**Kick-off: magnetic drawing board for small children**

Parents want something a child can draw on in the car, on the sofa or in a waiting room, with no ink, no paper and no batteries. Our retail customers have asked for a magnetic drawing board in the shape of a house, for children of three and over. Plan for 200,000 a year.

What it has to do:
- Give a landscape drawing area of at least 145 × 95 mm, with more than one colour on the screen.
- Print at least two ready-made shapes as well as lines.
- Clear the whole picture in one movement of one finger, with no more than 5 N. Whatever moves must stay where it is left when the board is carried.
- Be carried in one small hand. The pen must not get lost, and everything loose needs a place where it stays when the board is turned over.

Limits:
- At most 320 × 250 × 35 mm with everything stowed, to fit our shelf carton.
- Mass no more than 280 g.
- A child leans on it: 50 N from a palm anywhere on the top, screen included. A child also bends it: 70 N at the middle of the front edge while it is held at its sides.
- Nothing that a child can grip may come off under a 90 N pull, and no magnet may come free. EN 71-1 applies.
- Storage and transport from −10 to 50 °C.
- Factory cost of about €3.00, packed.

We are a general toy maker. We have injection and blow moulding, thermoforming, die cutting, ultrasonic welding, pad printing, sewing and hand assembly. Our regular suppliers cover springs, pressings, turned and headed metal parts, magnets, films, foams, textiles, electronics, fasteners, adhesives and cartons.

# The design

**What the brief really loads**

Drawing takes only a few newtons. The hard cases are a 50 N palm on a thin screen, 70 N bending the front edge, and a 90 N pull on anything that can be gripped. Clearing the picture needs a magnet close behind the screen, so nothing solid can stand there. Most of the layout follows from that conflict.

**Which way the eraser sweeps**

A strip magnet behind the screen pulls the powder to the back. It can sweep upward or sideways. At the smallest allowed screen, 145 × 95 mm, an upward sweep needs a strip about 152 mm long and a sideways sweep about 102 mm. The sideways sweep saves a third of the magnet, and its knob can run along the front edge, where either hand reaches it.

A bar guided above and below the screen would need a second groove, and depth for it between the screen and the stamps. I guide it at the front only, with a long foot in a groove.

I choose a 164 × 104 mm window. The magnet is 111 mm long and 6 mm wide and travels 164 mm, so it sweeps 170 × 111 mm. Parked, it still covers the last 3 mm of the window.

Rubber-bonded ferrite strip, 3.5 mm thick, should do this job. The cost aim rules out a neodymium bar of that length.

**A screen that carries itself**

A 1.8 mm floor right behind the screen would share the palm's load, but it would move the magnet from 0.4 mm to 2.2 mm behind the panel. So the panel is a sandwich: two 0.3 mm PET sheets bonded to a 1.3 mm honeycomb, 1.9 mm in all. The stiffness is 3,000 × 0.3 × 1.6² / (2 × 0.86) ≈ 1,340 N mm. Across a 116 mm opening the middle sinks 0.0155 × 116² / 1,340 ≈ 0.16 mm per newton. Without the bond, the two sheets alone would be some 80 times softer.

The 1.7 mm cells hold white oil with magnetic powder. They keep the powder spread and keep four colours apart, one to each quarter.

The core is 181 × 122 mm over a 175 × 116 mm opening, so it overlaps the body by 3 mm all round, 2.5 mm of it on the flat of the seat. A palm's load goes through the cells to the body and not through the sealed rim.

**The stack of heights**

From the table up:
- ledge at 11 mm
- sliding face at 11.5 mm
- top of the magnet at 16.1 mm
- back of the panel at 16.5 mm
- screen at 18.4 mm
- top of the bezel at 24.5 mm

The walls of the magnet's channel stand 0.1 mm above the magnet, so a pressed screen meets smooth plastic.

**Keeping the slider straight, still and attached**

The finger pushes 14.7 mm in front of the foot's middle. The foot has 42 mm of straight flank, so it jams only above a friction of 42 / (2 × 14.7) = 1.4, far above that of ABS on ABS.

Two moulded leaves press on the groove's wall with an estimated 1.5 N each. Counting both walls, the drag is 6 N × 0.3 to 0.5 = 1.8 to 3 N. The slider and its magnet weigh under 0.2 N.

The neck passes under a narrow bridge of the body. Pulled up with 90 N, it bends over the bridge's edge, 8 mm from the grip. At 18 × 2.7 mm the stress is 90 × 8 / 21.9 = 33 MPa, and ABS yields at about 42. A 15 mm neck would see 40 MPa, with nothing left for the peaks in its corners. The foot reaches 8.5 mm into the groove, so that it stays in when the knob is lifted.

**A ledge that is also a beam**

The back plate carries the ledge, the groove and the floor of the eraser's well. A flat ledge would sag when the child bends the board. I use the full 11 mm down to the table: the groove's floor is a lower flange, and eight cross ribs tie the section together. Two screws join its ends to the body's front corners.

**Stamps and pen**

Two stamps, one round and one square, carry flat rubber-ferrite magnets that print an outline at one touch. They stow above the screen with their pegs up, 31 mm above the table.

Springy catches in the pockets snap over a shoulder on each stamp. A catch is 12 mm long and 1.4 mm thick at its root. Passing the 0.3 mm barb strains it by 1.5 × 1.4 × 0.3 / 12² = 0.44 %, or 0.8 % with the stamp pushed hard over. ABS springs back from about 1.2 %.

The pen needs a strong field from a small part, so it has a 3 × 6 mm neodymium magnet behind a soft steel tip. Ferrite has about a third of the remanence.

The pen hangs on a cord of about 300 mm. The far corner of the window is 216 mm from the cord's hole. Nibs in a trough hold the pen when it is not in use.

**Processes at 200,000 a year**

The frame, back plate, bezel, slider, stamps and pen bodies are injection moulded in ABS. It is stiff, survives small snaps and can be cemented, which polypropylene does not allow easily. Main walls are 1.8 mm, with draft. The body has a window under each barb and a slot open to the back, so its mould needs no slides.

The front sheet is vacuum formed, with sloping walls. The back sheet and stamp magnets are cut on steel-rule dies, the eraser strip is extruded and cut to length, and the pen tip is cold headed.

Bought in: honeycomb, fill, pen magnet, pen pin, cord and eight tapping screws 2.6 × 10, all one size.

**Order of assembly**

1. Bond the honeycomb into the front sheet, fill the cells and seal them with the back sheet.
2. Glue the strip into the slider, press its foot into the back plate's groove and lower the body over both.
3. Lay the panel on its seat, press on the bezel and drive the screws from behind. Only the bezel's rib lands on the panel. Skirt and bosses stop 0.2 mm short, so the screws keep the rim pressed.
4. Stick in the stamp magnets and snap the stamps home.
5. Drop tip and magnet into the pen's nose and cement it to the barrel. Drill across the joint and press in the pin. Thread and knot the cord, cement the cap, then pass the cord through the trough and knot it.

**Check against the brief**

The model below still lacks the thinner walls that the mass calls for; they must be made before release.

- Drawing area: met, 164 × 104 mm against at least 145 × 95.
- Colours: four; their separation is to be tested.
- Two printed shapes: a ring and a square; how strongly they print is to be tested.
- Size: met, 284 × 223 × 31 mm of the 320 × 250 × 35 allowed.
- Mass: missed, 301 g against 280. The deep ledge beam and rims add to it, and I keep them for the 70 N case. Thinner walls in the bezel and the back plate's floor must save the 21 g; how thin they may be under a 50 N palm has to be worked out.
- Clearing in one pass: the sweep covers the window. How cleanly it wipes and the 1.8 to 3 N, where the brief allows 5 N, are to be tested. At the worst tolerances the magnet's gap may grow from 0.4 to about 0.7 mm. In a 108 mm window the strip would reach only 1.5 mm past the picture at each end; by the field of a flat strip, the very edge would then feel some 12% less and might need a second pass. At 104 mm the strip reaches 3.5 mm past it, which makes up for the wider gap.
- Slider, stamps and pen staying put: to be tested. I estimate 3 N for the round stamp's catches and 5 N for the square one's.
- Carrying in one hand: there is a loop handle; to be tested with children.
- 50 N palm: to be tested. I estimate 24 MPa in the sheets, but only with a sound bond to the core. At 0.16 mm per newton the middle would sink 8 mm, so it may come to rest on the back plate's ribs, 5 mm below.
- 70 N on the front edge: to be tested. I estimate 1.9 mm of sag.
- 90 N pull: to be tested. The knob's neck is a fifth under yield, with higher peaks in its corners. The sharpest is underneath, where the foot begins, and the ledge 0.5 mm below leaves no room for a useful radius. It may whiten there, but the whole section gives way only at 42 × 18 × 2.7² / (4 × 8) = 172 N. The bridge that holds the neck down spans some 190 mm, and its own bending under this pull still has to be worked out. The pen's nose is held by cement, at 90 / (π × 4.9 × 6.4) = 0.9 MPa, and a failed joint would free a strong magnet. So a steel pin, 1.5 × 7 mm, crosses nose and spigot and holds them together even without cement. It bears on the nose's two walls at 90 / (2 × 0.9 × 1.5) = 33 MPa, and costs one more part and a drilled hole. The cap that holds the cord is cemented too, at about the same stress. The tip's rounded head bears first on 1.5 mm², which is 60 MPa, so it will bed into the nose until the whole head bears, at 90 / 3.3 = 27 MPa. The stamp magnets rely on adhesive in a close groove.
- EN 71-1: to be tested. The stamps fit the small-parts cylinder, which the age grade allows, but the strength of their magnets must be measured.
- −10 to 50 °C: to be tested. The sealed fill expands into trapped air and the panel's own give.
- Cost: not costed; parts, labour and packing must be added up against the €3.00 before release. Ferrite strip, slide-free moulding of the body and one screw size serve it.

Three tooling risks remain. The body fills from one edge gate at an estimated 110 MPa, which is high. The mould cores behind the catches are slender. The stamps' plates and the catch guards are also thicker than the main walls and may show sinks. A second gate, the cooling of those cores and coring of the thick places have to be settled with the toolmaker before steel is cut.

design.py (build123d, millimetres) builds the pieces and their assembly, and ends with product, the parts list, where each made piece names the folder of its shop programs. Its other words: bodies: what moves as one, the first standing still; joins: how the copies of a body hold; joints: a tree, each at 0 in the pose drawn; after: joints that move first; holds_by: the pair that keeps a setting, or hand, or load; loose: taken away before the rest moves; stops: copies that meet at the end of a range; followers: pushed along until they touch; cables: drawn only; order: each copy with the way it comes from, and how far; show: about six seconds of the product at work; comes_out: pulls right out; in_place: wound, tied or threaded where it sits; limbs: a latch, tab or flap that bends as part of its piece; yearly: how many are made in a year; spec: the ratings, loads, sizes and flows of such a product; turn: leaves its place by turning.

FILE: design.py
"""Magnetic drawing board: a house-shaped body, a sealed cell panel, an eraser slider, a tethered pen and two stamps."""
from math import cos, radians, sin, sqrt, tan

from build123d import *


WALL, RIB, DRAFT, RIB_DRAFT, INSIDE_R = 1.8, 1.2, 1, 0.6, 0.5
PLAY, LONG_PLAY, PIN_PLAY = 0.25, 0.4, 0.1  # a side: sliding fits, fits over the board's width, small pins
BASE = (Align.CENTER, Align.CENTER, Align.MIN)

# Body: heights, and outlines as corners (x, y, radius), the symmetric ones by their right half
LEDGE_Z, DECK_Z, HANDLE_Z, ROOF_Z, EDGE_R, ROOF_R = 11, 21, 21.6, 22.2, 1.2, 0.8
INNER_Z = 6  # the handle's hole and the floor's ribs end here; the rims and the ledge's beam reach on down to the table
BRIDGE_Y = -74.5
DECK = [(89.5, BRIDGE_Y, 6), (99, -87.5, 5), (113.5, -71.5, 35), (134.5, 41, 30), (119.5, 64.5, 60), (78, 98, 200), (48, 112, 0)]
ROOF = [(0, 104, 18), (38, 83, 60), (90, 35.5, 150), (124, -11, 0), (131.5, -8, 11), (137.5, 2, 60), (147.5, 32.5, 37),
        (68, 104, 280), (0, 139, 55)]
HANDLE_HOLE = [(-48, 105, 0), (-61.5, 112.5, 45), (-90.5, 112.5, 85), (-122, 101.5, 17), (-118.5, 71.5, 25), (-107, 60, 0)]
HANDLE = [(-115, 49, 0), (-126, 61.5, 8), (-131.5, 63, 2.5), (-135.5, 73.5, 30), (-140, 113.5, 34), (-93.5, 130.5, 90),
          (-51, 127, 39), (-38, 115, 0)] + HANDLE_HOLE
POCKET_X, POCKET_Y, POCKET_W, POCKET_R = 23.5, 102, 31.2, 7
POCKET_Z, REST_D = 6, 22  # the stamps rest on a ring above the floor, which leaves length for their catches
WEB, WEB_D = (36, 117.5), 4  # joins the square pocket's corner to the rim
TROUGH_X, TROUGH_Y, TROUGH_Z, TROUGH_L, TROUGH_W, TROUGH_R = 111.3, 8, 14.5, 100, 12, 5.4
FINGER, FINGER_Z, FINGER_R = [(0, -21, 5.5), (11.5, 0, 19), (0, 21, 5.5)], 14, 5
NIBS_Y, NIB_OVER = (32, -20), 0.1  # either pair closes over the pen's belly, whichever way round it lies
CORD_D, CORD_HOLE_D, CORD_HOLE_Y = 2.4, 3, 50.5

# Back plate: the ledge in front, and behind it the floor of the eraser's well
LEDGE = [(84, -91, 28), (100, -82.5, 0)]
PLATE = LEDGE + [(106, -74, 0), (106, -58, 10), (104, -20, 100), (97, 76, 22)]
RAILS, RAIL_H, PIP_D = [(-77, 180), (-81.5, 187)], 0.5, 3  # y and length of each rail
FLOOR_RIBS_Y, LEDGE_RIBS_Y, PLATE_RIB = (-50, -25, 0, 25, 50), (-84.5, -79), 1.4
CROSS_RIBS, CROSS_PITCH = 8, 26
LEDGE_SCREWS = [(side * 96.5, -77.5) for side in (-1, 1)]  # hold the ledge's ends to the body's front corners

# Bezel: only its rib lands, on the panel's rim; skirt and bosses stop short by DRAW, so the screws keep the rim pressed
BEZEL = [(101.5, -70, 15), (104, -26, 150), (97, 7, 20), (97.5, 69.5, 10), (83, 69.5, 12), (0, 97, 245)]
BEZEL_Z, BEZEL_R, WINDOW_W, WINDOW_H, WINDOW_R, WINDOW_DRAFT, DRAW = 24.5, 1.5, 164, 104, 8.5, 4, 0.2
SCREWS = [(side * x, y) for x, y in [(72, 69), (98.5, -20), (98.5, -54)] for side in (-1, 1)]
SCREW_D, SCREW_L, HEAD_D, HEAD_H = 2.6, 10, 4.9, 2.15  # pan-head tapping screw 2.6 x 10
PILOT_D, CLEAR_D, HEAD_ROOM, BOSS_D, BOSS_Z = 2.1, 3.1, 5.5, 5.4, 14
SCREW_SEATS = [(x, y, z - WALL) for places, z in ((SCREWS, BOSS_Z), (LEDGE_SCREWS, LEDGE_Z)) for x, y in places]
STUDS, STUD_D, STUD_TIGHT, STUD_Z = [(x, -67.5) for x in (-50, 0, 50)], 2.5, 0.08, 16.5  # tie the bezel to the bridge

# Slider
STROKE, SLIDER_X, SLIDER_Z = WINDOW_W, 38, LEDGE_Z + RAIL_H
KNOB_Y, KNOB_W, KNOB_L, KNOB_T, KNOB_CROWN = -81, 20, 16, 2.2, 2.8
GRIP_Y, GRIP_W, GRIP_R, CREASE = -82.2, 5.6, 7.5, 0.25
STRIP_W, STRIP_L, STRIP_T, STRIP_SUNK = 6, WINDOW_H + 7, 3.5, 0.1  # 250 mT grade, 350 gauss at the screen
STRIP_Z = 1.1  # the floor of the magnet's channel
ARM_W, ARM_FLOOR, NECK_T, TOE_L, RUNNER_R, LIFT = 10, 1.5, 3, 4, 0.6, 0.2
NECK_W = 18
NECK_ROOM = 0.5  # between the neck and the bridge
FOOT_Y, FOOT_L, FOOT_W, FOOT_BAR, FOOT_DROP, GUIDE_PLAY = -67.5, 44, 10, 3, 9, 0.4
LEAF_L, LEAF_T, LEAF_DROP, LEAF_PRESS, BUMP_D = 13, 1.2, 5, 0.5, 2.4  # each leaf presses with 1.5 N
ARM_T = STRIP_Z + STRIP_T + STRIP_SUNK
WELL_W, WELL_H = STROKE + ARM_W + 1, 116
SLOT, SLOT_Z, SLOT_DRAFT = [(88.5, -79.5, 0), (95, -74.5, 0), (95, -71, 0)], SLIDER_Z + NECK_T + LIFT, 3

# Panel: its cells lie on the seat all round, so that the sealed rim carries no load
SEAT_LAP, PANEL_RIM, PANEL_R, CLAMP_IN = 3, 3, 0.5, 2.4
FRONT_T, BACK_T, CELL_T, BOND_T, TRAY_SLOPE, TRAY_R, TRAY_GAP = 0.3, 0.3, 1.3, 0.03, 15, 2, 0.5
CELL = 1.7
DRAWN_CELL, CELL_WALL, CELL_COUNT = 3 * CELL, 0.15, (40, 23)
CORE_W, CORE_H = WELL_W + 2 * SEAT_LAP, WELL_H + 2 * SEAT_LAP
PANEL_W, PANEL_H = CORE_W + 2 * (TRAY_GAP + PANEL_RIM), CORE_H + 2 * (TRAY_GAP + PANEL_RIM)
PANEL_Z = SLOT_Z + WALL
CELL_Z = PANEL_Z + BACK_T
SCREEN_Z = CELL_Z + CELL_T + FRONT_T
LIP_Z = SCREEN_Z + 0.3  # the bezel's lip leaves the cells unloaded

# Stamps
STAMP_W, STAMP_R, STAMP_T, STAMP_Z, RIM_W, RIM_H = 29.2, 6.2, 3.8, 16, 1.3, 0.9
PEG_D, PEG_H, PEG_R, PEG_DRAFT = 13.4, 11.2, 3.5, 5
PAD_W, PAD_R, PAD_BAND, PAD_T, PAD_PROUD = 25, 4, 3.5, 1.5, 0.2  # 170 mT grade, 130 gauss behind the panel
PAD_Z = STAMP_Z - PAD_PROUD
# Each rib of a pocket is the barb of a springy catch, and snaps over a shoulder on the stamp's side
CATCHES = {"Round": (-POCKET_X, (60, 180, 300)), "Square": (POCKET_X, (0, 90, 180, 270))}
BARB_W, BARB_TOP = 1.6, 19.9
BARB, CATCH_W, SHOULDER, SHOULDER_Z, RAMP, LEAD_IN = 0.3, 6.5, 0.4, 1.4, 35, 0.5
CATCH_ROOT, ROOT_R, CATCH_STOP = 0.45, 0.9, 1  # how far a catch's root reaches under the stamp, its radius, travel to either stop
POCKET_GAP, CATCH_SLOT, GUARD_Z = (POCKET_W - STAMP_W) / 2, CATCH_W + 2.5, POCKET_Z - WALL
BARB_Z, TIP_Z = STAMP_Z + SHOULDER_Z, BARB_TOP - (POCKET_GAP + BARB) / tan(radians(RAMP))
GUARD_X = POCKET_GAP + 0.15 + CATCH_STOP + (BARB_TOP - GUARD_Z) * tan(radians(SLOT_DRAFT))  # from the stamp's side to the guard's foot

# Pen, measured along its axis from the back of the collar
PEN_L, FRONT_D, BELLY_FROM, BELLY_TO, BELLY_D, TAIL_D, TAIL_R, CAP_L = 72, 7.8, 42, 62, 9.2, 8.7, 2, 2.5
COLLAR_D, COLLAR_L, NECK_D, NECK_L, DOME_D, DOME_L, DOME_R = 8.6, 1.5, 7.2, 8, 6.5, 6, 1.8
TIP_D, TIP_R, TIP_OUT = 2, 0.8, 1.5
TIP_IN, TIP_HEAD_D, TIP_HEAD_T, TIP_HEAD_R, MAGNET_D, MAGNET_L = 2, 3, 1, 0.2, 3, 6  # about 400 gauss behind the panel
BORE_D, BORE_END_D, SPIGOT_D, SPIGOT_HOLE_D, PLUG_L, CEMENT, KNOT_D = 6.8, 5.6, 4.9, 1.8, 5, 0.05, 6.4
BARREL_L, NOSE_L = PEN_L - CAP_L, COLLAR_L + NECK_L + DOME_L
SPIGOT_L = NOSE_L - TIP_IN - TIP_HEAD_T - MAGNET_L - PIN_PLAY
PEN_PIN_D, PEN_PIN_L, PEN_PIN_HOLE_D = 1.5, 7, 1.47  # crosses nose and spigot, and holds them even without cement
PEN_X, PEN_Y, PEN_TURN, PEN_TILT = -1.5, 10, -18.3, 2.6


def outline(corners, symmetric=True):
    """A face from corners with their radii."""
    if symmetric:
        corners = corners + [(-x, y, r) for x, y, r in reversed(corners) if x]
    with BuildSketch() as sketch:
        with BuildLine():
            FilletPolyline([(x, y) for x, y, r in corners], radius=[r for x, y, r in corners], close=True)
        make_face()
    return sketch.face()


def rounded(width, height=None, radius=0.0, at=(0, 0)):
    """A rectangle with round corners, or a circle if only the width is given."""
    with BuildSketch() as sketch:
        with Locations(at):
            if height is None:
                Circle(width / 2)
            elif radius:
                RectangleRounded(width, height, radius)
            else:
                Rectangle(width, height)
    return sketch.face()


def block(face, z0, z1, grow=0.0, angle=DRAFT, top=0.0, bottom=0.0):
    """The face, grown all round, extruded from z0 to z1 with draft (negative: it widens upward) and edge radii."""
    with BuildPart() as solid:
        with BuildSketch(Plane.XY.offset(z0)):
            add(face)
            if grow:
                offset(amount=grow, kind=Kind.INTERSECTION)
        extrude(amount=z1 - z0)
        if angle:
            draft(solid.faces().filter_by(Plane.XY, reverse=True), Plane.XY.offset(z0), angle)
        if top:
            fillet(solid.edges().group_by(Axis.Z)[-1], top)
        if bottom:
            fillet(solid.edges().group_by(Axis.Z)[0], bottom)
    return solid.part


def recess(face, floor, t=0.0, radius=0.0, angle=DRAFT):
    """A pocket that is open upward; with t, the pocket together with a wall of that thickness."""
    return block(face, floor - t, BEZEL_Z + 1, t, -angle, bottom=radius and radius + t)


def hull(t):
    """The body as a solid, with all its faces moved in by t."""
    edge, roof_edge = (INSIDE_R, INSIDE_R) if t else (EDGE_R, ROOF_R)
    with BuildPart() as solid:
        add(block(outline(ROOF), 0, ROOF_Z - t, -t, top=roof_edge))
        add(block(outline(HANDLE, symmetric=False), 0, HANDLE_Z - t, -t, top=edge))
        add(recess(outline(BEZEL), DECK_Z - 1, t + LONG_PLAY), mode=Mode.SUBTRACT)  # the roof stops short of the bezel
        add(block(outline(DECK), 0, DECK_Z - t, -t, top=edge))
        # stamp pockets, pen trough, finger space and the panel's seat
        for face in stamp_pockets():
            add(stamp_room(face, t), mode=Mode.SUBTRACT)
        add(recess(rounded(TROUGH_W, TROUGH_L, TROUGH_W / 2 - 0.1, (TROUGH_X, TROUGH_Y)), TROUGH_Z, t, TROUGH_R), mode=Mode.SUBTRACT)
        add(recess(Pos(TROUGH_X, TROUGH_Y) * outline(FINGER), FINGER_Z, t, FINGER_R), mode=Mode.SUBTRACT)
        add(recess(rounded(PANEL_W + 2 * PLAY, PANEL_H + 2 * PLAY, PANEL_R), PANEL_Z, t), mode=Mode.SUBTRACT)
    return solid.part


def stamp_pockets():
    return [rounded(POCKET_W, at=(-POCKET_X, POCKET_Y)), rounded(POCKET_W, POCKET_W, POCKET_R, (POCKET_X, POCKET_Y))]


def stamp_room(face, t):
    """A pocket. Below the barbs it narrows to a rigid guide, which leaves the stamp PLAY to each side"""
    guide = t + PLAY - POCKET_GAP
    lead_in = block(face, TIP_Z - 1, BEZEL_Z, guide - tan(radians(RAMP)), -RAMP) & recess(face, POCKET_Z, t)
    return lead_in + block(face, POCKET_Z - t, TIP_Z + 1, guide - (TIP_Z - POCKET_Z) * tan(radians(DRAFT)), -DRAFT, bottom=INSIDE_R + t)


def catch_places(x, angles):
    """Places on the side of a stamp, with x pointing outward."""
    return [Pos(x, POCKET_Y) * Rot(0, 0, angle) * Pos(STAMP_W / 2, 0) for angle in angles]


def blade(corners, width):
    """An upright profile (x, z), extruded to this width."""
    with BuildPart() as solid:
        with BuildSketch(Plane.XZ):
            Polygon(*corners, align=None)
        extrude(amount=width / 2, both=True)
    return solid.part


def front_opening():
    """The notch for the ledge, and above it the slot in which the slider's neck runs."""
    notch = rounded(2 * (LEDGE[1][0] + 2 * PLAY), 2 * (BRIDGE_Y - LEDGE[0][1]), at=(0, BRIDGE_Y))
    return block(notch, 0, LEDGE_Z, angle=SLOT_DRAFT) + block(outline(SLOT), INNER_Z, SLOT_Z, angle=SLOT_DRAFT)


def handle_relief():
    """The wall round the handle's hole stops short of the table."""
    return block(outline(HANDLE_HOLE, symmetric=False), 0, INNER_Z, WALL + 1, SLOT_DRAFT)


def catch_windows():
    """Behind each catch a blind slot lets it bend as far as its guard; under its barb the floor is open, so that the mould needs no lifter."""
    top = BARB_Z + SHOULDER / tan(radians(RAMP))
    behind = block(rounded(2 * GUARD_X, CATCH_SLOT), GUARD_Z, BARB_TOP + 0.1, angle=SLOT_DRAFT)  # its top edge shows behind the stamp
    under = blade([(-1.7, 0), (0.25, 0), (0.15, BARB_Z - 0.2), (-SHOULDER, top), (0.25 - CATCH_STOP, top)], CATCH_W)
    under &= block(rounded(CATCH_W, BARB_W + 0.5), 0, BARB_TOP, angle=RIB_DRAFT)
    windows = []
    for face, (x, angles) in zip(stamp_pockets(), CATCHES.values()):
        pocket = block(face, 0, BEZEL_Z, -0.14, -DRAFT)
        for place in catch_places(x, angles):
            windows += [place * behind - pocket, place * under]
    return windows


def stamp_catch():
    """A tapered blade with a round root and a barb. In front of it stands a rib, which keeps it from being folded inward."""
    gap, reach = POCKET_GAP, (STAMP_W - REST_D + RIB) / 2
    with BuildPart() as catch:
        add(block(rounded(2 * (gap + CATCH_ROOT), CATCH_W, ROOT_R, (gap, 0)), POCKET_Z, TIP_Z, angle=3))
        add(block(rounded(CATCH_SLOT, CATCH_SLOT), POCKET_Z - WALL / 2, POCKET_Z, angle=0))  # the floor round its root
        fillet(catch.faces().filter_by(Plane.XY).sort_by(Axis.Z)[1].inner_wires()[0].edges(), ROOT_R)
        add(blade([(-BARB, BARB_Z - 0.2), (2 * gap, BARB_Z - 0.2), (2 * gap, BARB_TOP), (gap, BARB_TOP), (-BARB, TIP_Z)], BARB_W))
        add(block(rounded(reach, RIB, at=(-reach / 2, 0)), POCKET_Z, PAD_Z, angle=RIB_DRAFT))
    return catch.part


def make_body():
    catch, pen_z = stamp_catch(), TROUGH_Z + BELLY_D / 2
    guard = block(rounded(2 * (GUARD_X + RIB), CATCH_SLOT + 2 * RIB), GUARD_Z, ROOF_Z, angle=-RIB_DRAFT)
    guards = [place * guard for catches in CATCHES.values() for place in catch_places(*catches)]
    web = block(rounded(WEB_D, at=WEB), POCKET_Z + INSIDE_R, ROOF_Z, angle=-DRAFT)
    grip = BELLY_D / 2 - NIB_OVER
    nib = blade([(grip, TROUGH_Z + 1), (TROUGH_W / 2 + 0.5, pen_z), (TROUGH_W / 2 + 0.5, DECK_Z - 0.1), (grip + 0.45, DECK_Z - 0.1),
                 (grip, pen_z + 1), (BELLY_D / 2, pen_z + 0.3), (BELLY_D / 2, pen_z - 0.3)], RIB)
    with BuildPart() as body:
        add(hull(0))
        # rings for the stamps, catches in notches of their guides, nibs for the pen
        for face, (x, angles) in zip(stamp_pockets(), CATCHES.values()):
            add(block(rounded(REST_D, at=(x, POCKET_Y)), POCKET_Z, PAD_Z, angle=RIB_DRAFT))
            add(recess(rounded(REST_D - 2 * RIB, at=(x, POCKET_Y)), POCKET_Z, angle=RIB_DRAFT), mode=Mode.SUBTRACT)
            for place in catch_places(x, angles):
                add(place * recess(rounded(2 * GUARD_X, CATCH_SLOT), POCKET_Z) & recess(face, POCKET_Z), mode=Mode.SUBTRACT)
                add(place * catch)
        with Locations([(TROUGH_X, y) for y in NIBS_Y]), PolarLocations(0, 2):
            add(nib)
        # hollow it from the back, but for a guard that stops and covers each catch from behind
        add(hull(WALL) - guards - web, mode=Mode.SUBTRACT)
        add(front_opening(), mode=Mode.SUBTRACT)
        add(handle_relief(), mode=Mode.SUBTRACT)
        add(catch_windows(), mode=Mode.SUBTRACT)
        # the eraser's well, with a round edge under the panel
        add(recess(rounded(WELL_W, WELL_H, 1), SLOT_Z), mode=Mode.SUBTRACT)
        seat = body.faces().filter_by_position(Axis.Z, PANEL_Z - 0.01, PANEL_Z + 0.01).sort_by(SortBy.AREA)[-1]
        fillet(seat.inner_wires()[0].edges(), INSIDE_R)
        # sleeves for the bezel's studs, and for its bosses, which stand on the back plate's towers
        for places, bore, z, angle in ((STUDS, STUD_D - STUD_TIGHT, SLOT_Z, 0), (SCREWS, BOSS_D + 2 * PLAY, BOSS_Z, RIB_DRAFT)):
            for at in places:
                add(block(rounded(bore, at=at), z, DECK_Z - WALL, RIB - 0.1, -RIB_DRAFT))
                add(block(rounded(bore, at=at), z, DECK_Z, angle=angle), mode=Mode.SUBTRACT)
        # bosses for the ledge's screws
        for at in LEDGE_SCREWS:
            add(block(rounded(BOSS_D, at=at), LEDGE_Z, DECK_Z - WALL, angle=-RIB_DRAFT))
            add(block(rounded(PILOT_D + 0.1, at=at), LEDGE_Z, DECK_Z - RIB, angle=RIB_DRAFT), mode=Mode.SUBTRACT)
        with Locations((TROUGH_X, CORD_HOLE_Y, TROUGH_Z)):
            Cylinder(CORD_HOLE_D / 2, 3 * WALL, mode=Mode.SUBTRACT)
    return body.part


def plate_hull(t):
    """The back plate as a solid, with all its faces moved in by t."""
    taper = 2 * (LEDGE_Z - WALL) * tan(radians(DRAFT))
    groove = rounded(STROKE + FOOT_L - taper, FOOT_W + GUIDE_PLAY - taper, at=(0, FOOT_Y + GUIDE_PLAY / 2))
    with BuildPart() as solid:
        add(block(outline(PLATE), 0, LEDGE_Z - t, -t, top=INSIDE_R if t else EDGE_R))
        # screw towers, and the guide groove, whose ends stop the slider and whose floor is the beam's lower flange
        for at in SCREWS:
            add(block(rounded(HEAD_D + 2 * PLAY + 2 * WALL, at=at), 0, BOSS_Z - t, -t))
        add(recess(groove, WALL, t), mode=Mode.SUBTRACT)
    return solid.part


def make_back_plate():
    x, y = WELL_W / 2 + 0.5, WELL_H / 2 + TOE_L + 0.5
    wall = outline([(x, y, 0), (x, -WELL_H / 2, 0), (x + WALL, -WELL_H / 2, 0), (x + WALL, y + WALL, 0)])
    ribs = [block(rounded(2 * PLATE[2][0], PLATE_RIB, at=(0, y)), INNER_Z, LEDGE_Z, angle=-RIB_DRAFT) for y in FLOOR_RIBS_Y]
    span, front = (CROSS_RIBS - 1) * CROSS_PITCH, LEDGE[0][1]
    grid = [rounded(span, RIB, at=(0, y)) for y in LEDGE_RIBS_Y]
    grid += [rounded(RIB, FOOT_Y - front, at=(k * CROSS_PITCH - span / 2, (FOOT_Y + front) / 2)) for k in range(CROSS_RIBS)]
    ribs += [block(face, 0, LEDGE_Z, angle=-RIB_DRAFT) for face in grid]
    with BuildPart() as plate:
        # hollow it from the back, between the floor's ribs and a deep grid that makes a beam of the ledge
        add(plate_hull(0))
        add(plate_hull(WALL) - ribs, mode=Mode.SUBTRACT)
        # wall that shuts the well on three sides, and props the panel's seat under load
        add(block(wall, LEDGE_Z, SLOT_Z - PIN_PLAY))
        # rails on the ledge, with a pip between them
        with BuildSketch(Plane.XY.offset(LEDGE_Z)):
            for y, length in RAILS:
                with Locations((0, y)):
                    Rectangle(length, RIB)
            with Locations([(0, y) for y in FLOOR_RIBS_Y]):  # the arm slides on these
                Rectangle(WELL_W + 2, RIB)
        extrude(amount=RAIL_H)
        with Locations((0, (RAILS[0][0] + RAILS[1][0]) / 2, LEDGE_Z)):
            Cone(PIP_D / 2, PIP_D / 2 - 0.3, RAIL_H - 0.2, align=BASE)
        # screw holes, and room for the heads inside the towers
        with Locations(SCREW_SEATS):
            Cylinder(CLEAR_D / 2, 3 * WALL, mode=Mode.SUBTRACT)
        for at in SCREWS:
            add(block(rounded(HEAD_ROOM, at=at), LEDGE_Z - WALL, BOSS_Z - WALL), mode=Mode.SUBTRACT)
    return plate.part

def make_bezel():
    skirt_z, skin_z, rim_z = DECK_Z + DRAW, BEZEL_Z - WALL, CELL_Z + FRONT_T + BOND_T
    window = rounded(WINDOW_W, WINDOW_H, WINDOW_R)
    clamp = rounded(PANEL_W - 2 * CLAMP_IN, PANEL_H - 2 * CLAMP_IN, TRAY_R)
    with BuildPart() as bezel:
        add(block(outline(BEZEL), skirt_z, BEZEL_Z, angle=2, top=BEZEL_R))
        add(block(outline(BEZEL), skirt_z, skin_z, -WALL, angle=2, top=INSIDE_R), mode=Mode.SUBTRACT)
        # rib that presses the panel's rim on its seat
        add(block(clamp, rim_z, skin_z, RIB, -RIB_DRAFT))
        add(block(clamp, rim_z, skin_z, angle=RIB_DRAFT), mode=Mode.SUBTRACT)
        # window with its lip
        add(block(window, LIP_Z, skin_z, WALL - 0.3, -WINDOW_DRAFT))
        add(recess(window, LIP_Z, angle=WINDOW_DRAFT), mode=Mode.SUBTRACT)
        fillet(bezel.faces().sort_by(Axis.Z)[-1].inner_wires()[0].edges(), BEZEL_R)
        # screw bosses and studs
        with Locations([(x, y, BOSS_Z + DRAW) for x, y in SCREWS]):
            Cone(BOSS_D / 2 - 0.1, BOSS_D / 2, skin_z - BOSS_Z - DRAW, align=BASE)
            Cone(PILOT_D / 2 + 0.05, PILOT_D / 2 - 0.05, skin_z - BOSS_Z + 0.2, align=BASE, mode=Mode.SUBTRACT)
        for at in STUDS:
            add(block(rounded(STUD_D, at=at), STUD_Z, skin_z, angle=0, bottom=INSIDE_R))
    return bezel.part


def cell_room(t=0.0):
    """The room inside the front sheet's tray; with t, the tray's outside."""
    face = rounded(PANEL_W - 2 * PANEL_RIM, PANEL_H - 2 * PANEL_RIM, TRAY_R)
    return block(face, 0, CELL_T + t, t, TRAY_SLOPE, top=0.15 + t)


def make_front_sheet():
    with BuildPart() as sheet:
        with BuildSketch():
            RectangleRounded(PANEL_W, PANEL_H, PANEL_R)
        extrude(amount=FRONT_T)
        add(cell_room(FRONT_T))
        add(cell_room(), mode=Mode.SUBTRACT)
    return sheet.part


def make_back_sheet():
    with BuildPart() as sheet:
        with BuildSketch():
            RectangleRounded(PANEL_W, PANEL_H, PANEL_R)
        extrude(amount=BACK_T)
    return sheet.part


def cells():
    """The openings of the hexagonal cells."""
    with BuildSketch() as cell:
        RegularPolygon((DRAWN_CELL - CELL_WALL) / 2, 6, major_radius=False)
    return [place * cell.face() for place in HexLocations(DRAWN_CELL / 2, *CELL_COUNT).local_locations]


def make_honeycomb():
    core = rounded(CORE_W, CORE_H, TRAY_R)
    walls = Solid.extrude(Face(core.outer_wire(), [cell.outer_wire() for cell in cells()]), (0, 0, CELL_T - BOND_T))
    return Compound([walls, block(core, CELL_T - BOND_T, CELL_T, angle=0).solid()])


def make_dispersion():
    """White oil with magnetic powder, one drop to a cell."""
    return Compound([Solid.extrude(cell, (0, 0, CELL_T - BOND_T)) for cell in cells()])


def foot_part(face, angle=DRAFT, lead_in=0.0, drop=FOOT_DROP):
    """A part of the slider's foot, drafted both ways from the sliding face."""
    return block(face, 0, ARM_FLOOR, angle=angle) + mirror(block(face, 0, drop, angle=angle, top=lead_in), Plane.XY)


def make_slider():
    """Knob, neck, foot and arm in one piece; z = 0 is the face that slides."""
    neck, arm = KNOB_Y + KNOB_L / 2 - NECK_T, STRIP_L / 2 + PLAY + ARM_FLOOR
    back, leaf_tip = FOOT_Y + FOOT_W / 2, FOOT_L / 2 - FOOT_BAR - LEAF_L
    foot = foot_part(rounded(FOOT_L, FOOT_W, 1, (0, FOOT_Y)), lead_in=INSIDE_R)
    foot -= foot_part(rounded(FOOT_L - 2 * FOOT_BAR, FOOT_W - FOOT_BAR - LEAF_T, 1, (0, FOOT_Y + (FOOT_BAR - LEAF_T) / 2)), -DRAFT)
    foot -= foot_part(rounded(2 * leaf_tip, FOOT_W, at=(0, back)), -DRAFT)
    # only the foot's frame reaches deep into the groove, where it cocks and holds if the knob is lifted
    foot -= block(rounded(FOOT_L - 2 * FOOT_BAR, FOOT_W, at=(0, back)), -FOOT_DROP, -LEAF_DROP, FOOT_DROP * tan(radians(DRAFT)))
    for side in (-1, 1):
        bump = rounded(BUMP_D, at=(side * (leaf_tip + BUMP_D / 2), back + GUIDE_PLAY + LEAF_PRESS - BUMP_D / 2))
        foot += foot_part(bump, lead_in=0.9, drop=LEAF_DROP)
    with BuildPart() as slider:
        # oval pad that sweeps up toward the grip and falls to front and back from a crease
        with BuildSketch(Plane.XZ.offset(-GRIP_Y)) as section:
            with BuildLine():
                FilletPolyline((0, 0), (KNOB_W / 2 + 1, 0), (KNOB_W / 2 + 1, KNOB_T - 0.2), (KNOB_W / 4, KNOB_T + 0.4), (0, KNOB_T + 2.2),
                               radius=[0, 0, 8])
                mirror(about=Plane.YZ)
            make_face()
        extrude(amount=KNOB_L, both=True)
        extrude(Pos(0, 0, CREASE) * section.sketch, CREASE, both=True)
        with BuildSketch(Plane.YZ.shift_origin((0, GRIP_Y, 0))):
            half = KNOB_L / 2 + 2
            Polygon((-half, 0), (half, 0), (half, KNOB_T), (0, KNOB_T + KNOB_CROWN), (-half, KNOB_T), align=None)
        extrude(amount=KNOB_W, both=True, mode=Mode.INTERSECT)
        for z, inset in ((0, 0), (GRIP_R, 0.3)):
            with BuildSketch(Plane.XY.offset(z)), Locations((0, KNOB_Y)):
                Ellipse(KNOB_W / 2 - inset, KNOB_L / 2 - inset)
        loft(ruled=True, mode=Mode.INTERSECT)
        # half-round grip, with the crease across its top
        with BuildSketch() as grip:
            with Locations((0, GRIP_Y)):
                Trapezoid(GRIP_W, GRIP_R, 86, align=(Align.CENTER, Align.MIN))
            fillet(grip.vertices().group_by(Axis.Y)[-1], 1.6)
        revolve(axis=Axis((0, GRIP_Y, 0), (1, 0, 0)), revolution_arc=180)
        with Locations((0, GRIP_Y, GRIP_R + CREASE)):
            Cylinder(2 * CREASE, GRIP_W, rotation=(0, 90, 0), mode=Mode.SUBTRACT)
        # core of the grip; neck and toe, which run under the panel's seat; foot with two friction leaves
        add(block(rounded(GRIP_W - 2 * ARM_FLOOR, GRIP_R + 1, 1, (0, GRIP_Y)), 0, GRIP_R - 3, angle=2), mode=Mode.SUBTRACT)
        add(block(rounded(ARM_W, arm + TOE_L - neck, 1, (0, (arm + TOE_L + neck) / 2)), 0, NECK_T))
        throat = outline([(NECK_W / 2, neck, 2), (NECK_W / 2, back - FOOT_W + FOOT_BAR, 0), (ARM_W / 2, back - FOOT_BAR, 0)])
        add(block(throat, 0, NECK_T + LIFT - NECK_ROOM))
        add(foot)
        # the neck and the knob's heel are lowered where they pass under the bridge
        heel = BRIDGE_Y - GUIDE_PLAY
        add(recess(rounded(KNOB_W, -arm - heel, at=(0, (heel - arm) / 2)), NECK_T + LIFT - NECK_ROOM, radius=INSIDE_R), mode=Mode.SUBTRACT)
        # channel for the magnet: its rounded walls stand above it, and are all that the panel can touch
        add(block(rounded(ARM_W, 2 * arm, 1), 0, ARM_T))
        add(recess(rounded(STRIP_W + 2 * PLAY, STRIP_L + 2 * PLAY, 0.4), STRIP_Z), mode=Mode.SUBTRACT)
        runners = slider.faces().filter_by_position(Axis.Z, ARM_T - 0.01, ARM_T + 0.01).filter_by(Plane.XY).sort_by(SortBy.AREA)[-1]
        fillet(runners.edges(), RUNNER_R)
    return slider.part


def make_eraser_magnet():
    with BuildPart() as strip:
        Box(STRIP_W, STRIP_L, STRIP_T, align=BASE)
    return strip.part


def stamp(face):
    """A plate with a raised rim and a peg."""
    peg_z, seat = STAMP_T + PEG_H, (PAD_W - STAMP_W) / 2
    with BuildPart() as piece:
        add(block(face, SHOULDER_Z, STAMP_T + RIM_H, -SHOULDER + 0.05, top=0.5))
        add(block(face, STAMP_T, peg_z, -SHOULDER - RIM_W, -DRAFT, bottom=INSIDE_R), mode=Mode.SUBTRACT)
        add(block(rounded(PEG_D), STAMP_T, peg_z, angle=PEG_DRAFT, top=PEG_R))
        fillet(piece.edges().filter_by_position(Axis.Z, STAMP_T - 0.01, STAMP_T + 0.01).sort_by_distance((0, 0, STAMP_T))[0], INSIDE_R)
        # foot with a lead-in and a shoulder for the catches
        add(block(face, 0, SHOULDER_Z, angle=0, bottom=LEAD_IN))
        add(block(face, SHOULDER_Z, SHOULDER_Z + SHOULDER / tan(radians(RAMP)), angle=RAMP))
        # close groove for the magnet, which leaves no edge to pick at, and cores inside it
        depth = PAD_T - PAD_PROUD
        add(block(face, 0, depth, seat + 2 * PIN_PLAY) - block(face, 0, depth, seat - PAD_BAND - 2 * PIN_PLAY, -DRAFT), mode=Mode.SUBTRACT)
        add(block(face, 0, STAMP_T - WALL, seat - PAD_BAND - 2 * PIN_PLAY - RIB, top=INSIDE_R), mode=Mode.SUBTRACT)
        add(block(rounded(PEG_D + 0.6), 0, peg_z - WALL, -WALL, PEG_DRAFT, top=PEG_R - WALL), mode=Mode.SUBTRACT)
    return piece.part


def make_round_stamp():
    return stamp(rounded(STAMP_W))


def make_square_stamp():
    return stamp(rounded(STAMP_W, STAMP_W, STAMP_R))


def pad(face):
    """A band of magnetic sheet, which prints its outline."""
    with BuildPart() as magnet:
        with BuildSketch():
            add(face)
            offset(amount=-PAD_BAND, mode=Mode.SUBTRACT)
        extrude(amount=PAD_T)
    return magnet.part


def make_round_magnet():
    return pad(rounded(PAD_W))


def make_square_magnet():
    return pad(rounded(PAD_W, PAD_W, PAD_R))


def make_pen_barrel():
    """Lies along x. The end of its spigot backs the magnet; the bore takes the cord's knot."""
    sag = (BELLY_D - FRONT_D) / 8
    with BuildPart() as barrel:
        with BuildSketch():
            with BuildLine():
                ThreePointArc((0, FRONT_D / 2), (BELLY_FROM / 2, BELLY_D / 2 - sag), (BELLY_FROM, BELLY_D / 2))
                Line((BELLY_FROM, BELLY_D / 2), (BELLY_TO, BELLY_D / 2))
                TangentArc((BELLY_TO, BELLY_D / 2), (BARREL_L, TAIL_D / 2), tangent=(1, 0))
                Polyline((BARREL_L, TAIL_D / 2), (BARREL_L, BORE_D / 2), (WALL, BORE_END_D / 2), (WALL, SPIGOT_HOLE_D / 2 - 0.1),
                         (-SPIGOT_L, SPIGOT_HOLE_D / 2), (-SPIGOT_L, SPIGOT_D / 2 - 0.07), (0, SPIGOT_D / 2), (0, FRONT_D / 2))
            make_face()
        revolve(axis=Axis.X)
        # hole for the cross pin, drilled through nose and spigot together
        with Locations((-SPIGOT_L / 2, 0, 0)):
            Cylinder(PEN_PIN_HOLE_D / 2, FRONT_D, rotation=(90, 0, 0), mode=Mode.SUBTRACT)
    return barrel.part


def turned(corners):
    """A round piece from the corners (r, z, radius) of its section."""
    with BuildPart() as piece:
        with BuildSketch(Plane.XZ):
            add(outline(corners, symmetric=False))
        revolve(axis=Axis.Z)
    return piece.part


def make_pen_nose():
    """Dome, neck and collar. Tip and magnet are shut in between the shoulder at the end of the bore and the barrel's spigot."""
    neck_z, seat_z, socket_z = -COLLAR_L - NECK_L, TIP_IN - NOSE_L, -SPIGOT_L - 3 * PIN_PLAY
    mouth, bore, socket = TIP_D / 2 + PIN_PLAY, MAGNET_D / 2 + PIN_PLAY, SPIGOT_D / 2 + CEMENT
    nose = turned([(mouth, -NOSE_L, 0), (DOME_D / 2 - 0.4, 0.3 - NOSE_L, DOME_R), (DOME_D / 2, neck_z, 0), (NECK_D / 2 - 0.1, neck_z, 0),
                   (NECK_D / 2 + 0.1, -COLLAR_L, 0), (COLLAR_D / 2, -COLLAR_L, 0.4), (COLLAR_D / 2, 0, 0), (socket, 0, 0),
                   (socket - 0.07, socket_z, 0), (bore + 0.07, socket_z, 0), (bore, seat_z, 0), (mouth, seat_z, 0)])
    return nose - Pos(0, 0, -SPIGOT_L / 2) * Rot(90, 0, 0) * Cylinder(PEN_PIN_HOLE_D / 2, 2 * COLLAR_D)


def make_pen_cap():
    """The round end of the pen, with a plug on which the cord's knot bears."""
    hole, plug = CORD_HOLE_D / 2, BORE_D / 2 - CEMENT
    return turned([(hole, -PLUG_L, 0), (plug - 0.05, -PLUG_L, 0), (plug, 0, 0), (TAIL_D / 2, 0, 0), (TAIL_D / 2 - 0.15, CAP_L, TAIL_R),
                   (hole + 0.1, CAP_L, 0.4)])


def make_pen_tip():
    """A soft steel pole piece that gathers the magnet's field; z = 0 is the underside of its head."""
    with BuildPart() as tip:
        Cylinder(TIP_HEAD_D / 2, TIP_HEAD_T, align=BASE)
        fillet(tip.edges().filter_by(GeomType.CIRCLE), TIP_HEAD_R)
        with BuildSketch():
            Circle(TIP_D / 2)
        extrude(amount=-TIP_IN - TIP_OUT)
        fillet(tip.edges().sort_by(Axis.Z)[0], TIP_R)
    return tip.part


def make_pen_magnet():
    with BuildPart() as magnet:
        Cylinder(MAGNET_D / 2, MAGNET_L, align=BASE)
        chamfer(magnet.edges().filter_by(GeomType.CIRCLE), 0.15)
    return magnet.part


def make_pen_pin():
    with BuildPart() as pin:
        Cylinder(PEN_PIN_D / 2, PEN_PIN_L)
        chamfer(pin.edges().filter_by(GeomType.CIRCLE), 0.1)
    return pin.part


def make_cord_knot():
    with BuildPart() as knot:
        Sphere(KNOT_D / 2)
    return knot.part


def make_screw():
    with BuildPart() as screw:
        Cylinder(HEAD_D / 2, HEAD_H, align=BASE)
        fillet(screw.edges().sort_by(Axis.Z)[-1], 1)
        with BuildSketch(Plane.XZ):
            Polygon((0, 0), (0, -SCREW_L), (0.25, -SCREW_L), (SCREW_D / 2, 2 - SCREW_L), (SCREW_D / 2, 0), align=None)
        revolve(axis=Axis.Z)
    return screw.part


PEN = Pos(PEN_X, PEN_Y, SCREEN_Z + COLLAR_D / 2 + 0.06) * Rot(0, 0, PEN_TURN) * Rot(0, 90 - PEN_TILT, 0)
KNOT_OFF = sqrt(KNOT_D ** 2 - CORD_HOLE_D ** 2) / 2  # from a knot's middle to the hole that it bears on
PEN_KNOT = PEN * Pos(0, 0, BARREL_L - PLUG_L - KNOT_OFF)
BODY_KNOT = Pos(TROUGH_X, CORD_HOLE_Y, TROUGH_Z - WALL - KNOT_OFF)

if __name__ == "__main__":
    screw, knot = make_screw(), make_cord_knot()
    assembly = Compound(children=[
        Location() * make_body(),  # Body-1
        Location() * make_back_plate(),  # Back plate-1
        Location() * make_bezel(),  # Bezel-1
        *[Location(seat, (180, 0, 0)) * screw for seat in SCREW_SEATS],  # Screw
        Location((0, 0, PANEL_Z)) * make_back_sheet(),  # Back sheet-1
        Location((0, 0, CELL_Z)) * make_honeycomb(),  # Honeycomb-1
        Location((0, 0, CELL_Z)) * make_dispersion(),  # Dispersion-1
        Location((0, 0, CELL_Z)) * make_front_sheet(),  # Front sheet-1
        Location((SLIDER_X, 0, SLIDER_Z)) * make_slider(),  # Slider-1
        Location((SLIDER_X, 0, SLIDER_Z + STRIP_Z)) * make_eraser_magnet(),  # Eraser magnet-1
        Location((-POCKET_X, POCKET_Y, STAMP_Z)) * make_round_stamp(),  # Round stamp-1
        Location((-POCKET_X, POCKET_Y, PAD_Z)) * make_round_magnet(),  # Round magnet-1
        Location((POCKET_X, POCKET_Y, STAMP_Z)) * make_square_stamp(),  # Square stamp-1
        Location((POCKET_X, POCKET_Y, PAD_Z)) * make_square_magnet(),  # Square magnet-1
        PEN * Rot(0, -90, 0) * make_pen_barrel(),  # Pen barrel-1
        PEN * make_pen_nose(),  # Pen nose-1
        PEN * Location((0, 0, BARREL_L)) * make_pen_cap(),  # Pen cap-1
        PEN * Location((0, 0, TIP_IN - NOSE_L)) * make_pen_tip(),  # Pen tip-1
        PEN * Location((0, 0, TIP_IN - NOSE_L + TIP_HEAD_T)) * make_pen_magnet(),  # Pen magnet-1
        PEN * Location((0, 0, -SPIGOT_L / 2), (90, 0, 0)) * make_pen_pin(),  # Pen pin-1
        PEN_KNOT * knot,  # Cord knot-1
        BODY_KNOT * knot,  # Cord knot-2
    ])

BLUE, YELLOW = "#9dd3fa plastic", "#f2ea0a plastic"
UP, DOWN, PEN_AXIS = [0, 0, 1], [0, 0, -1], PEN.z_axis.direction
LEFT, RIGHT = -STROKE / 2 - SLIDER_X, STROKE / 2 - SLIDER_X

CORD = [("pen", PEN_KNOT.position), ("pen", (PEN * Pos(0, 0, PEN_L)).position)]
CORD += [("pen", Vector(p)) for p in [(74.5, -17.5, 26), (68.5, -24, 27.5), (62.5, -18.5, 30.5), (63.5, -12, 31.7), (65.5, 3, 26.5),
                                      (58, 13.5, 21), (51.5, 4, 19.7), (54.5, -8, 19.6), (63, -20.5, 20)]]
CORD += [("frame", Vector(p)) for p in [(81, -38.5, 26), (102, -47, 26), (121, -50, 23), (125, -41, 23), (134, -15, 23.5), (136, -1, 23.5),
                                        (118, 17, 23.5), (112, 42, 21), (TROUGH_X, CORD_HOLE_Y, TROUGH_Z + 1), BODY_KNOT.position]]
CORD_WAYS = [(CORD[min(k + 1, len(CORD) - 1)][1] - CORD[max(k - 1, 0)][1]).normalized() for k in range(len(CORD))]

PEN_TAIL, PEN_ACROSS = (PEN * Pos(0, 0, PEN_L)).position, [sin(radians(PEN_TURN)), -cos(radians(PEN_TURN)), 0]
STAMP_SWING, STAMP_LIFT, STAMP_PRINT = [0, 56, PAD_Z], 15, SCREEN_Z - PAD_Z


def writing(angle, lift=0.0):
    """The pen tilted by this angle, with its tip on the screen."""
    drop = (PEN_L + NOSE_L + TIP_OUT) * sin(radians(angle + PEN_TILT))
    return {"pen.turn": angle, "pen.slide": round(drop - PEN_TAIL.Z + SCREEN_Z + 0.6 + lift, 1)}


def stamps(joint, value, other=None):
    return {f"round.{joint}": value, f"square.{joint}": value if other is None else other}


def catch_limb(name, place):
    """A catch bends outward about its root in the pocket's floor, as far as its guard."""
    corners = [(place * Pos(x, y)).position for x in (-CATCH_ROOT, 1.2) for y in (-CATCH_W / 2 - 0.1, CATCH_W / 2 + 0.1)]
    box = [[end(p.X for p in corners), end(p.Y for p in corners), z] for end, z in ((min, POCKET_Z + ROOT_R), (max, BARB_TOP + 0.05))]
    return {"name": name, "of": "Body-1", "box": box, "at": (place * Pos(0.5, 0, POCKET_Z)).position, "axis": place.y_axis.direction, "range": [0, 4]}


def leaf_limb(name, side):
    """A friction leaf of the slider's foot, drawn as moulded: the groove's wall presses it back."""
    root, y = side * (FOOT_L / 2 - FOOT_BAR), FOOT_Y + FOOT_W / 2 - LEAF_T / 2
    x0, x1 = sorted((root, root - side * (LEAF_L + 0.3)))
    return {"name": name, "of": "Slider-1", "box": [[x0, y - BUMP_D, -LEAF_DROP - 0.1], [x1, y + BUMP_D, ARM_FLOOR + 0.1]],
            "at": [SLIDER_X + root, y, SLIDER_Z], "axis": [0, 0, side], "range": [0, 3]}


# The springy parts of the mouldings, by the copy that bends them
LIMBS = {f"{kind} stamp-1": [catch_limb(f"{kind.lower()} catch {k + 1}", place) for k, place in enumerate(catch_places(*at))]
         for kind, at in CATCHES.items()}
LIMBS["Back plate-1"] = [leaf_limb("left leaf", -1), leaf_limb("right leaf", 1)]


def made(name, material, finish):
    return {name: {"folder": name.lower().replace(" ", "_"), "material": material, "finish": finish}}


product = {
    "name": "Magnetic drawing board",
    "yearly": 200000,
    "pieces": {
        **made("Body", "ABS", BLUE),
        **made("Back plate", "ABS", BLUE),
        **made("Bezel", "ABS", YELLOW),
        **made("Slider", "ABS", YELLOW),
        **made("Round stamp", "ABS", YELLOW),
        **made("Square stamp", "ABS", YELLOW),
        **made("Pen barrel", "ABS", YELLOW),
        **made("Pen nose", "ABS", YELLOW),
        **made("Pen cap", "ABS", YELLOW),
        **made("Pen tip", "cold-heading steel C10C", "nickel"),
        **made("Front sheet", "PET", "clear"),
        **made("Back sheet", "PET", "clear"),
        **made("Eraser magnet", "rubber", "black rubber"),
        **made("Round magnet", "rubber", "black rubber"),
        **made("Square magnet", "rubber", "black rubber"),
        "Honeycomb": {"bought": f"expanded PET honeycomb, {CELL} mm cells, {CELL_T} mm deep", "material": "PET", "finish": "#f6f6f6 plastic", "grams": 3},
        "Dispersion": {"bought": "magnetophoretic dispersion of isoparaffin, titanium oxide, silica and 12% ferrite powder, in four colours",
                       "material": "liquid", "finish": "#f6f6f6 plastic", "grams": 23},
        "Pen magnet": {"bought": f"MAGNET {MAGNET_D}x{MAGNET_L}"},
        "Pen pin": {"bought": f"plain steel pin, {PEN_PIN_D} x {PEN_PIN_L} mm", "material": "cold-heading steel C10C", "finish": "nickel", "grams": 0.1},
        # the knots are tied in the cord itself, and are no separate purchase
        "Cord knot": {"bought": "knotted end of the braided polyester cord, 2.4 mm", "material": "fabric", "finish": YELLOW, "grams": 0.1},
        "Screw": {"bought": "TAPPING 2.6x10"}},
    "bodies": {"frame": ["Body-1"],
               "slider": ["Slider-1", "Eraser magnet-1"],
               "pen": ["Pen barrel-1", "Pen nose-1", "Pen cap-1", "Pen tip-1", "Pen magnet-1", "Pen pin-1", "Cord knot-1"],
               "round stamp": ["Round stamp-1", "Round magnet-1"],
               "square stamp": ["Square stamp-1", "Square magnet-1"]},

    "joins": [["Honeycomb-1", "Front sheet-1", "glue"], ["Back sheet-1", "Front sheet-1", "glue"], ["Back sheet-1", "Honeycomb-1", "glue"],
              ["Eraser magnet-1", "Slider-1", "glue"], ["Round magnet-1", "Round stamp-1", "glue"], ["Square magnet-1", "Square stamp-1", "glue"],
              ["Pen nose-1", "Pen barrel-1", "glue"], ["Pen cap-1", "Pen barrel-1", "glue"], ["Bezel-1", "Body-1", "press"],
              ["Pen pin-1", "Pen barrel-1", "press"], ["Pen pin-1", "Pen nose-1", "press"]],

    "joints": [
        {"name": "erase", "type": "slide", "on": "frame", "moves": "slider", "at": [SLIDER_X, FOOT_Y, SLIDER_Z], "axis": [1, 0, 0], "range": [LEFT, RIGHT],
         "holds_by": ["left leaf", "Back plate-1"]},
        {"name": "pen", "type": "turn-slide", "on": "frame", "moves": "pen", "at": PEN_TAIL, "axis": UP, "about": PEN_ACROSS,
         "range": {"slide": [0, 90], "turn": [0, 72]}, "after": {"pen.slide": 90}, "loose": True},
        {"name": "round", "type": "turn-slide", "on": "frame", "moves": "round stamp", "at": STAMP_SWING, "axis": UP,
         "range": {"slide": [0, STAMP_LIFT], "turn": [0, 90]}, "after": {"round.slide": STAMP_LIFT}, "comes_out": True, "holds_by": "hand"},
        {"name": "square", "type": "turn-slide", "on": "frame", "moves": "square stamp", "at": STAMP_SWING, "axis": UP,
         "range": {"slide": [0, STAMP_LIFT], "turn": [-90, 0]}, "after": {"square.slide": STAMP_LIFT}, "comes_out": True, "holds_by": "hand"}],
    "stops": [{"joint": "erase", "at": end, "between": ["Slider-1", "Back plate-1"]} for end in (LEFT, RIGHT)],
    "limbs": [limb for limbs in LIMBS.values() for limb in limbs],
    "followers": [{"joint": limb["name"], "between": [limb["name"], copy], "toward": -1} for copy, limbs in LIMBS.items() for limb in limbs],
    "cables": [{"d": CORD_D, "finish": YELLOW, "through": [[body, at, way] for (body, at), way in zip(CORD, CORD_WAYS)]}],
    "order": [
        {"put": ["Back plate-1"]},
        {"group": "slider", "steps": [{"put": ["Slider-1"]}, {"put": ["Eraser magnet-1"], "from": UP, "travel": 10}]},
        {"put": ["@slider"], "from": UP, "travel": 20},
        {"put": ["Body-1"], "from": UP, "travel": 20},
        {"group": "panel", "steps": [{"put": ["Front sheet-1"]}, {"put": ["Honeycomb-1"], "from": DOWN, "travel": 10},
                                     {"put": ["Dispersion-1"], "in_place": "poured"}, {"put": ["Back sheet-1"], "from": DOWN, "travel": 10}]},
        {"put": ["@panel"], "from": UP, "travel": 20},
        {"put": ["Bezel-1"], "from": UP, "travel": 20},
        {"put": [f"Screw-{k + 1}" for k in range(len(SCREW_SEATS))], "from": DOWN, "travel": 25},
        {"group": "round stamp", "steps": [{"put": ["Round stamp-1"]}, {"put": ["Round magnet-1"], "from": DOWN, "travel": 10}]},
        {"put": ["@round stamp"], "from": UP, "travel": 20},
        {"group": "square stamp", "steps": [{"put": ["Square stamp-1"]}, {"put": ["Square magnet-1"], "from": DOWN, "travel": 10}]},
        {"put": ["@square stamp"], "from": UP, "travel": 20},
        {"group": "nose", "steps": [{"put": ["Pen nose-1"]}, {"put": ["Pen tip-1"], "from": PEN_AXIS, "travel": 30},
                                    {"put": ["Pen magnet-1"], "from": PEN_AXIS, "travel": 30}]},
        {"group": "pen", "steps": [{"put": ["Pen barrel-1"]}, {"put": ["@nose"], "from": -PEN_AXIS, "travel": 15},
                                   {"put": ["Pen pin-1"], "from": PEN_ACROSS, "travel": 15},
                                   {"put": ["Cord knot-1"], "from": PEN_AXIS, "travel": 15}, {"put": ["Pen cap-1"], "from": PEN_AXIS, "travel": 15}]},
        {"put": ["@pen"], "from": UP, "travel": 20},
        {"put": ["Cord knot-2"], "in_place": "tied"}],  # after the cord is passed through the trough's hole
    "show": [{"move": writing(42, lift=12), "seconds": 0.6},
             *[{"move": writing(angle), "seconds": 0.25, "steady": True} for angle in (42, 52, 62, 72)],
             {"move": writing(42, lift=12), "seconds": 0.3},
             {"move": {"pen.turn": 0, "pen.slide": 0, **stamps("slide", STAMP_LIFT)}, "seconds": 0.6},
             {"move": stamps("turn", 90, -90), "seconds": 0.4},
             {"move": stamps("slide", STAMP_PRINT), "seconds": 0.3},
             {"move": stamps("slide", STAMP_LIFT), "seconds": 0.3},
             {"move": stamps("turn", 0), "seconds": 0.4},
             {"move": {**stamps("slide", 0), "erase": RIGHT}, "seconds": 0.5},
             {"move": {"erase": LEFT}, "seconds": 1.2},
             {"move": {"erase": 0}, "seconds": 0.8}],
    "spec": {"size": [284, 223, 31], "grams": 301,
             "work": [{"drive": "erase", "by": "finger", "out": "erase", "travel": STROKE, "newtons": 0.3}],
             # the knob pulled as in a toy's tension test, pushed on its stops and lifted; a hand that leans on the bezel or the screen;
             # the ledge bent by a child who holds the board
             "loads": [{"on": "Slider-1", "newtons": 90, "way": [0, -1, 0], "at": [SLIDER_X, GRIP_Y, SLIDER_Z + KNOB_T]},
                       {"joint": "erase", "newtons": 50},
                       {"on": "Slider-1", "newtons": 90, "way": UP, "at": [SLIDER_X, GRIP_Y, SLIDER_Z + KNOB_T]},
                       {"on": "Bezel-1", "newtons": 50, "way": DOWN, "at": [0, -PANEL_H / 2, BEZEL_Z]},
                       {"on": "Front sheet-1", "newtons": 50, "way": DOWN, "at": [0, 0, SCREEN_Z]},
                       {"on": "Back plate-1", "newtons": 70, "way": DOWN, "at": [0, KNOB_Y, LEDGE_Z]}]},
}
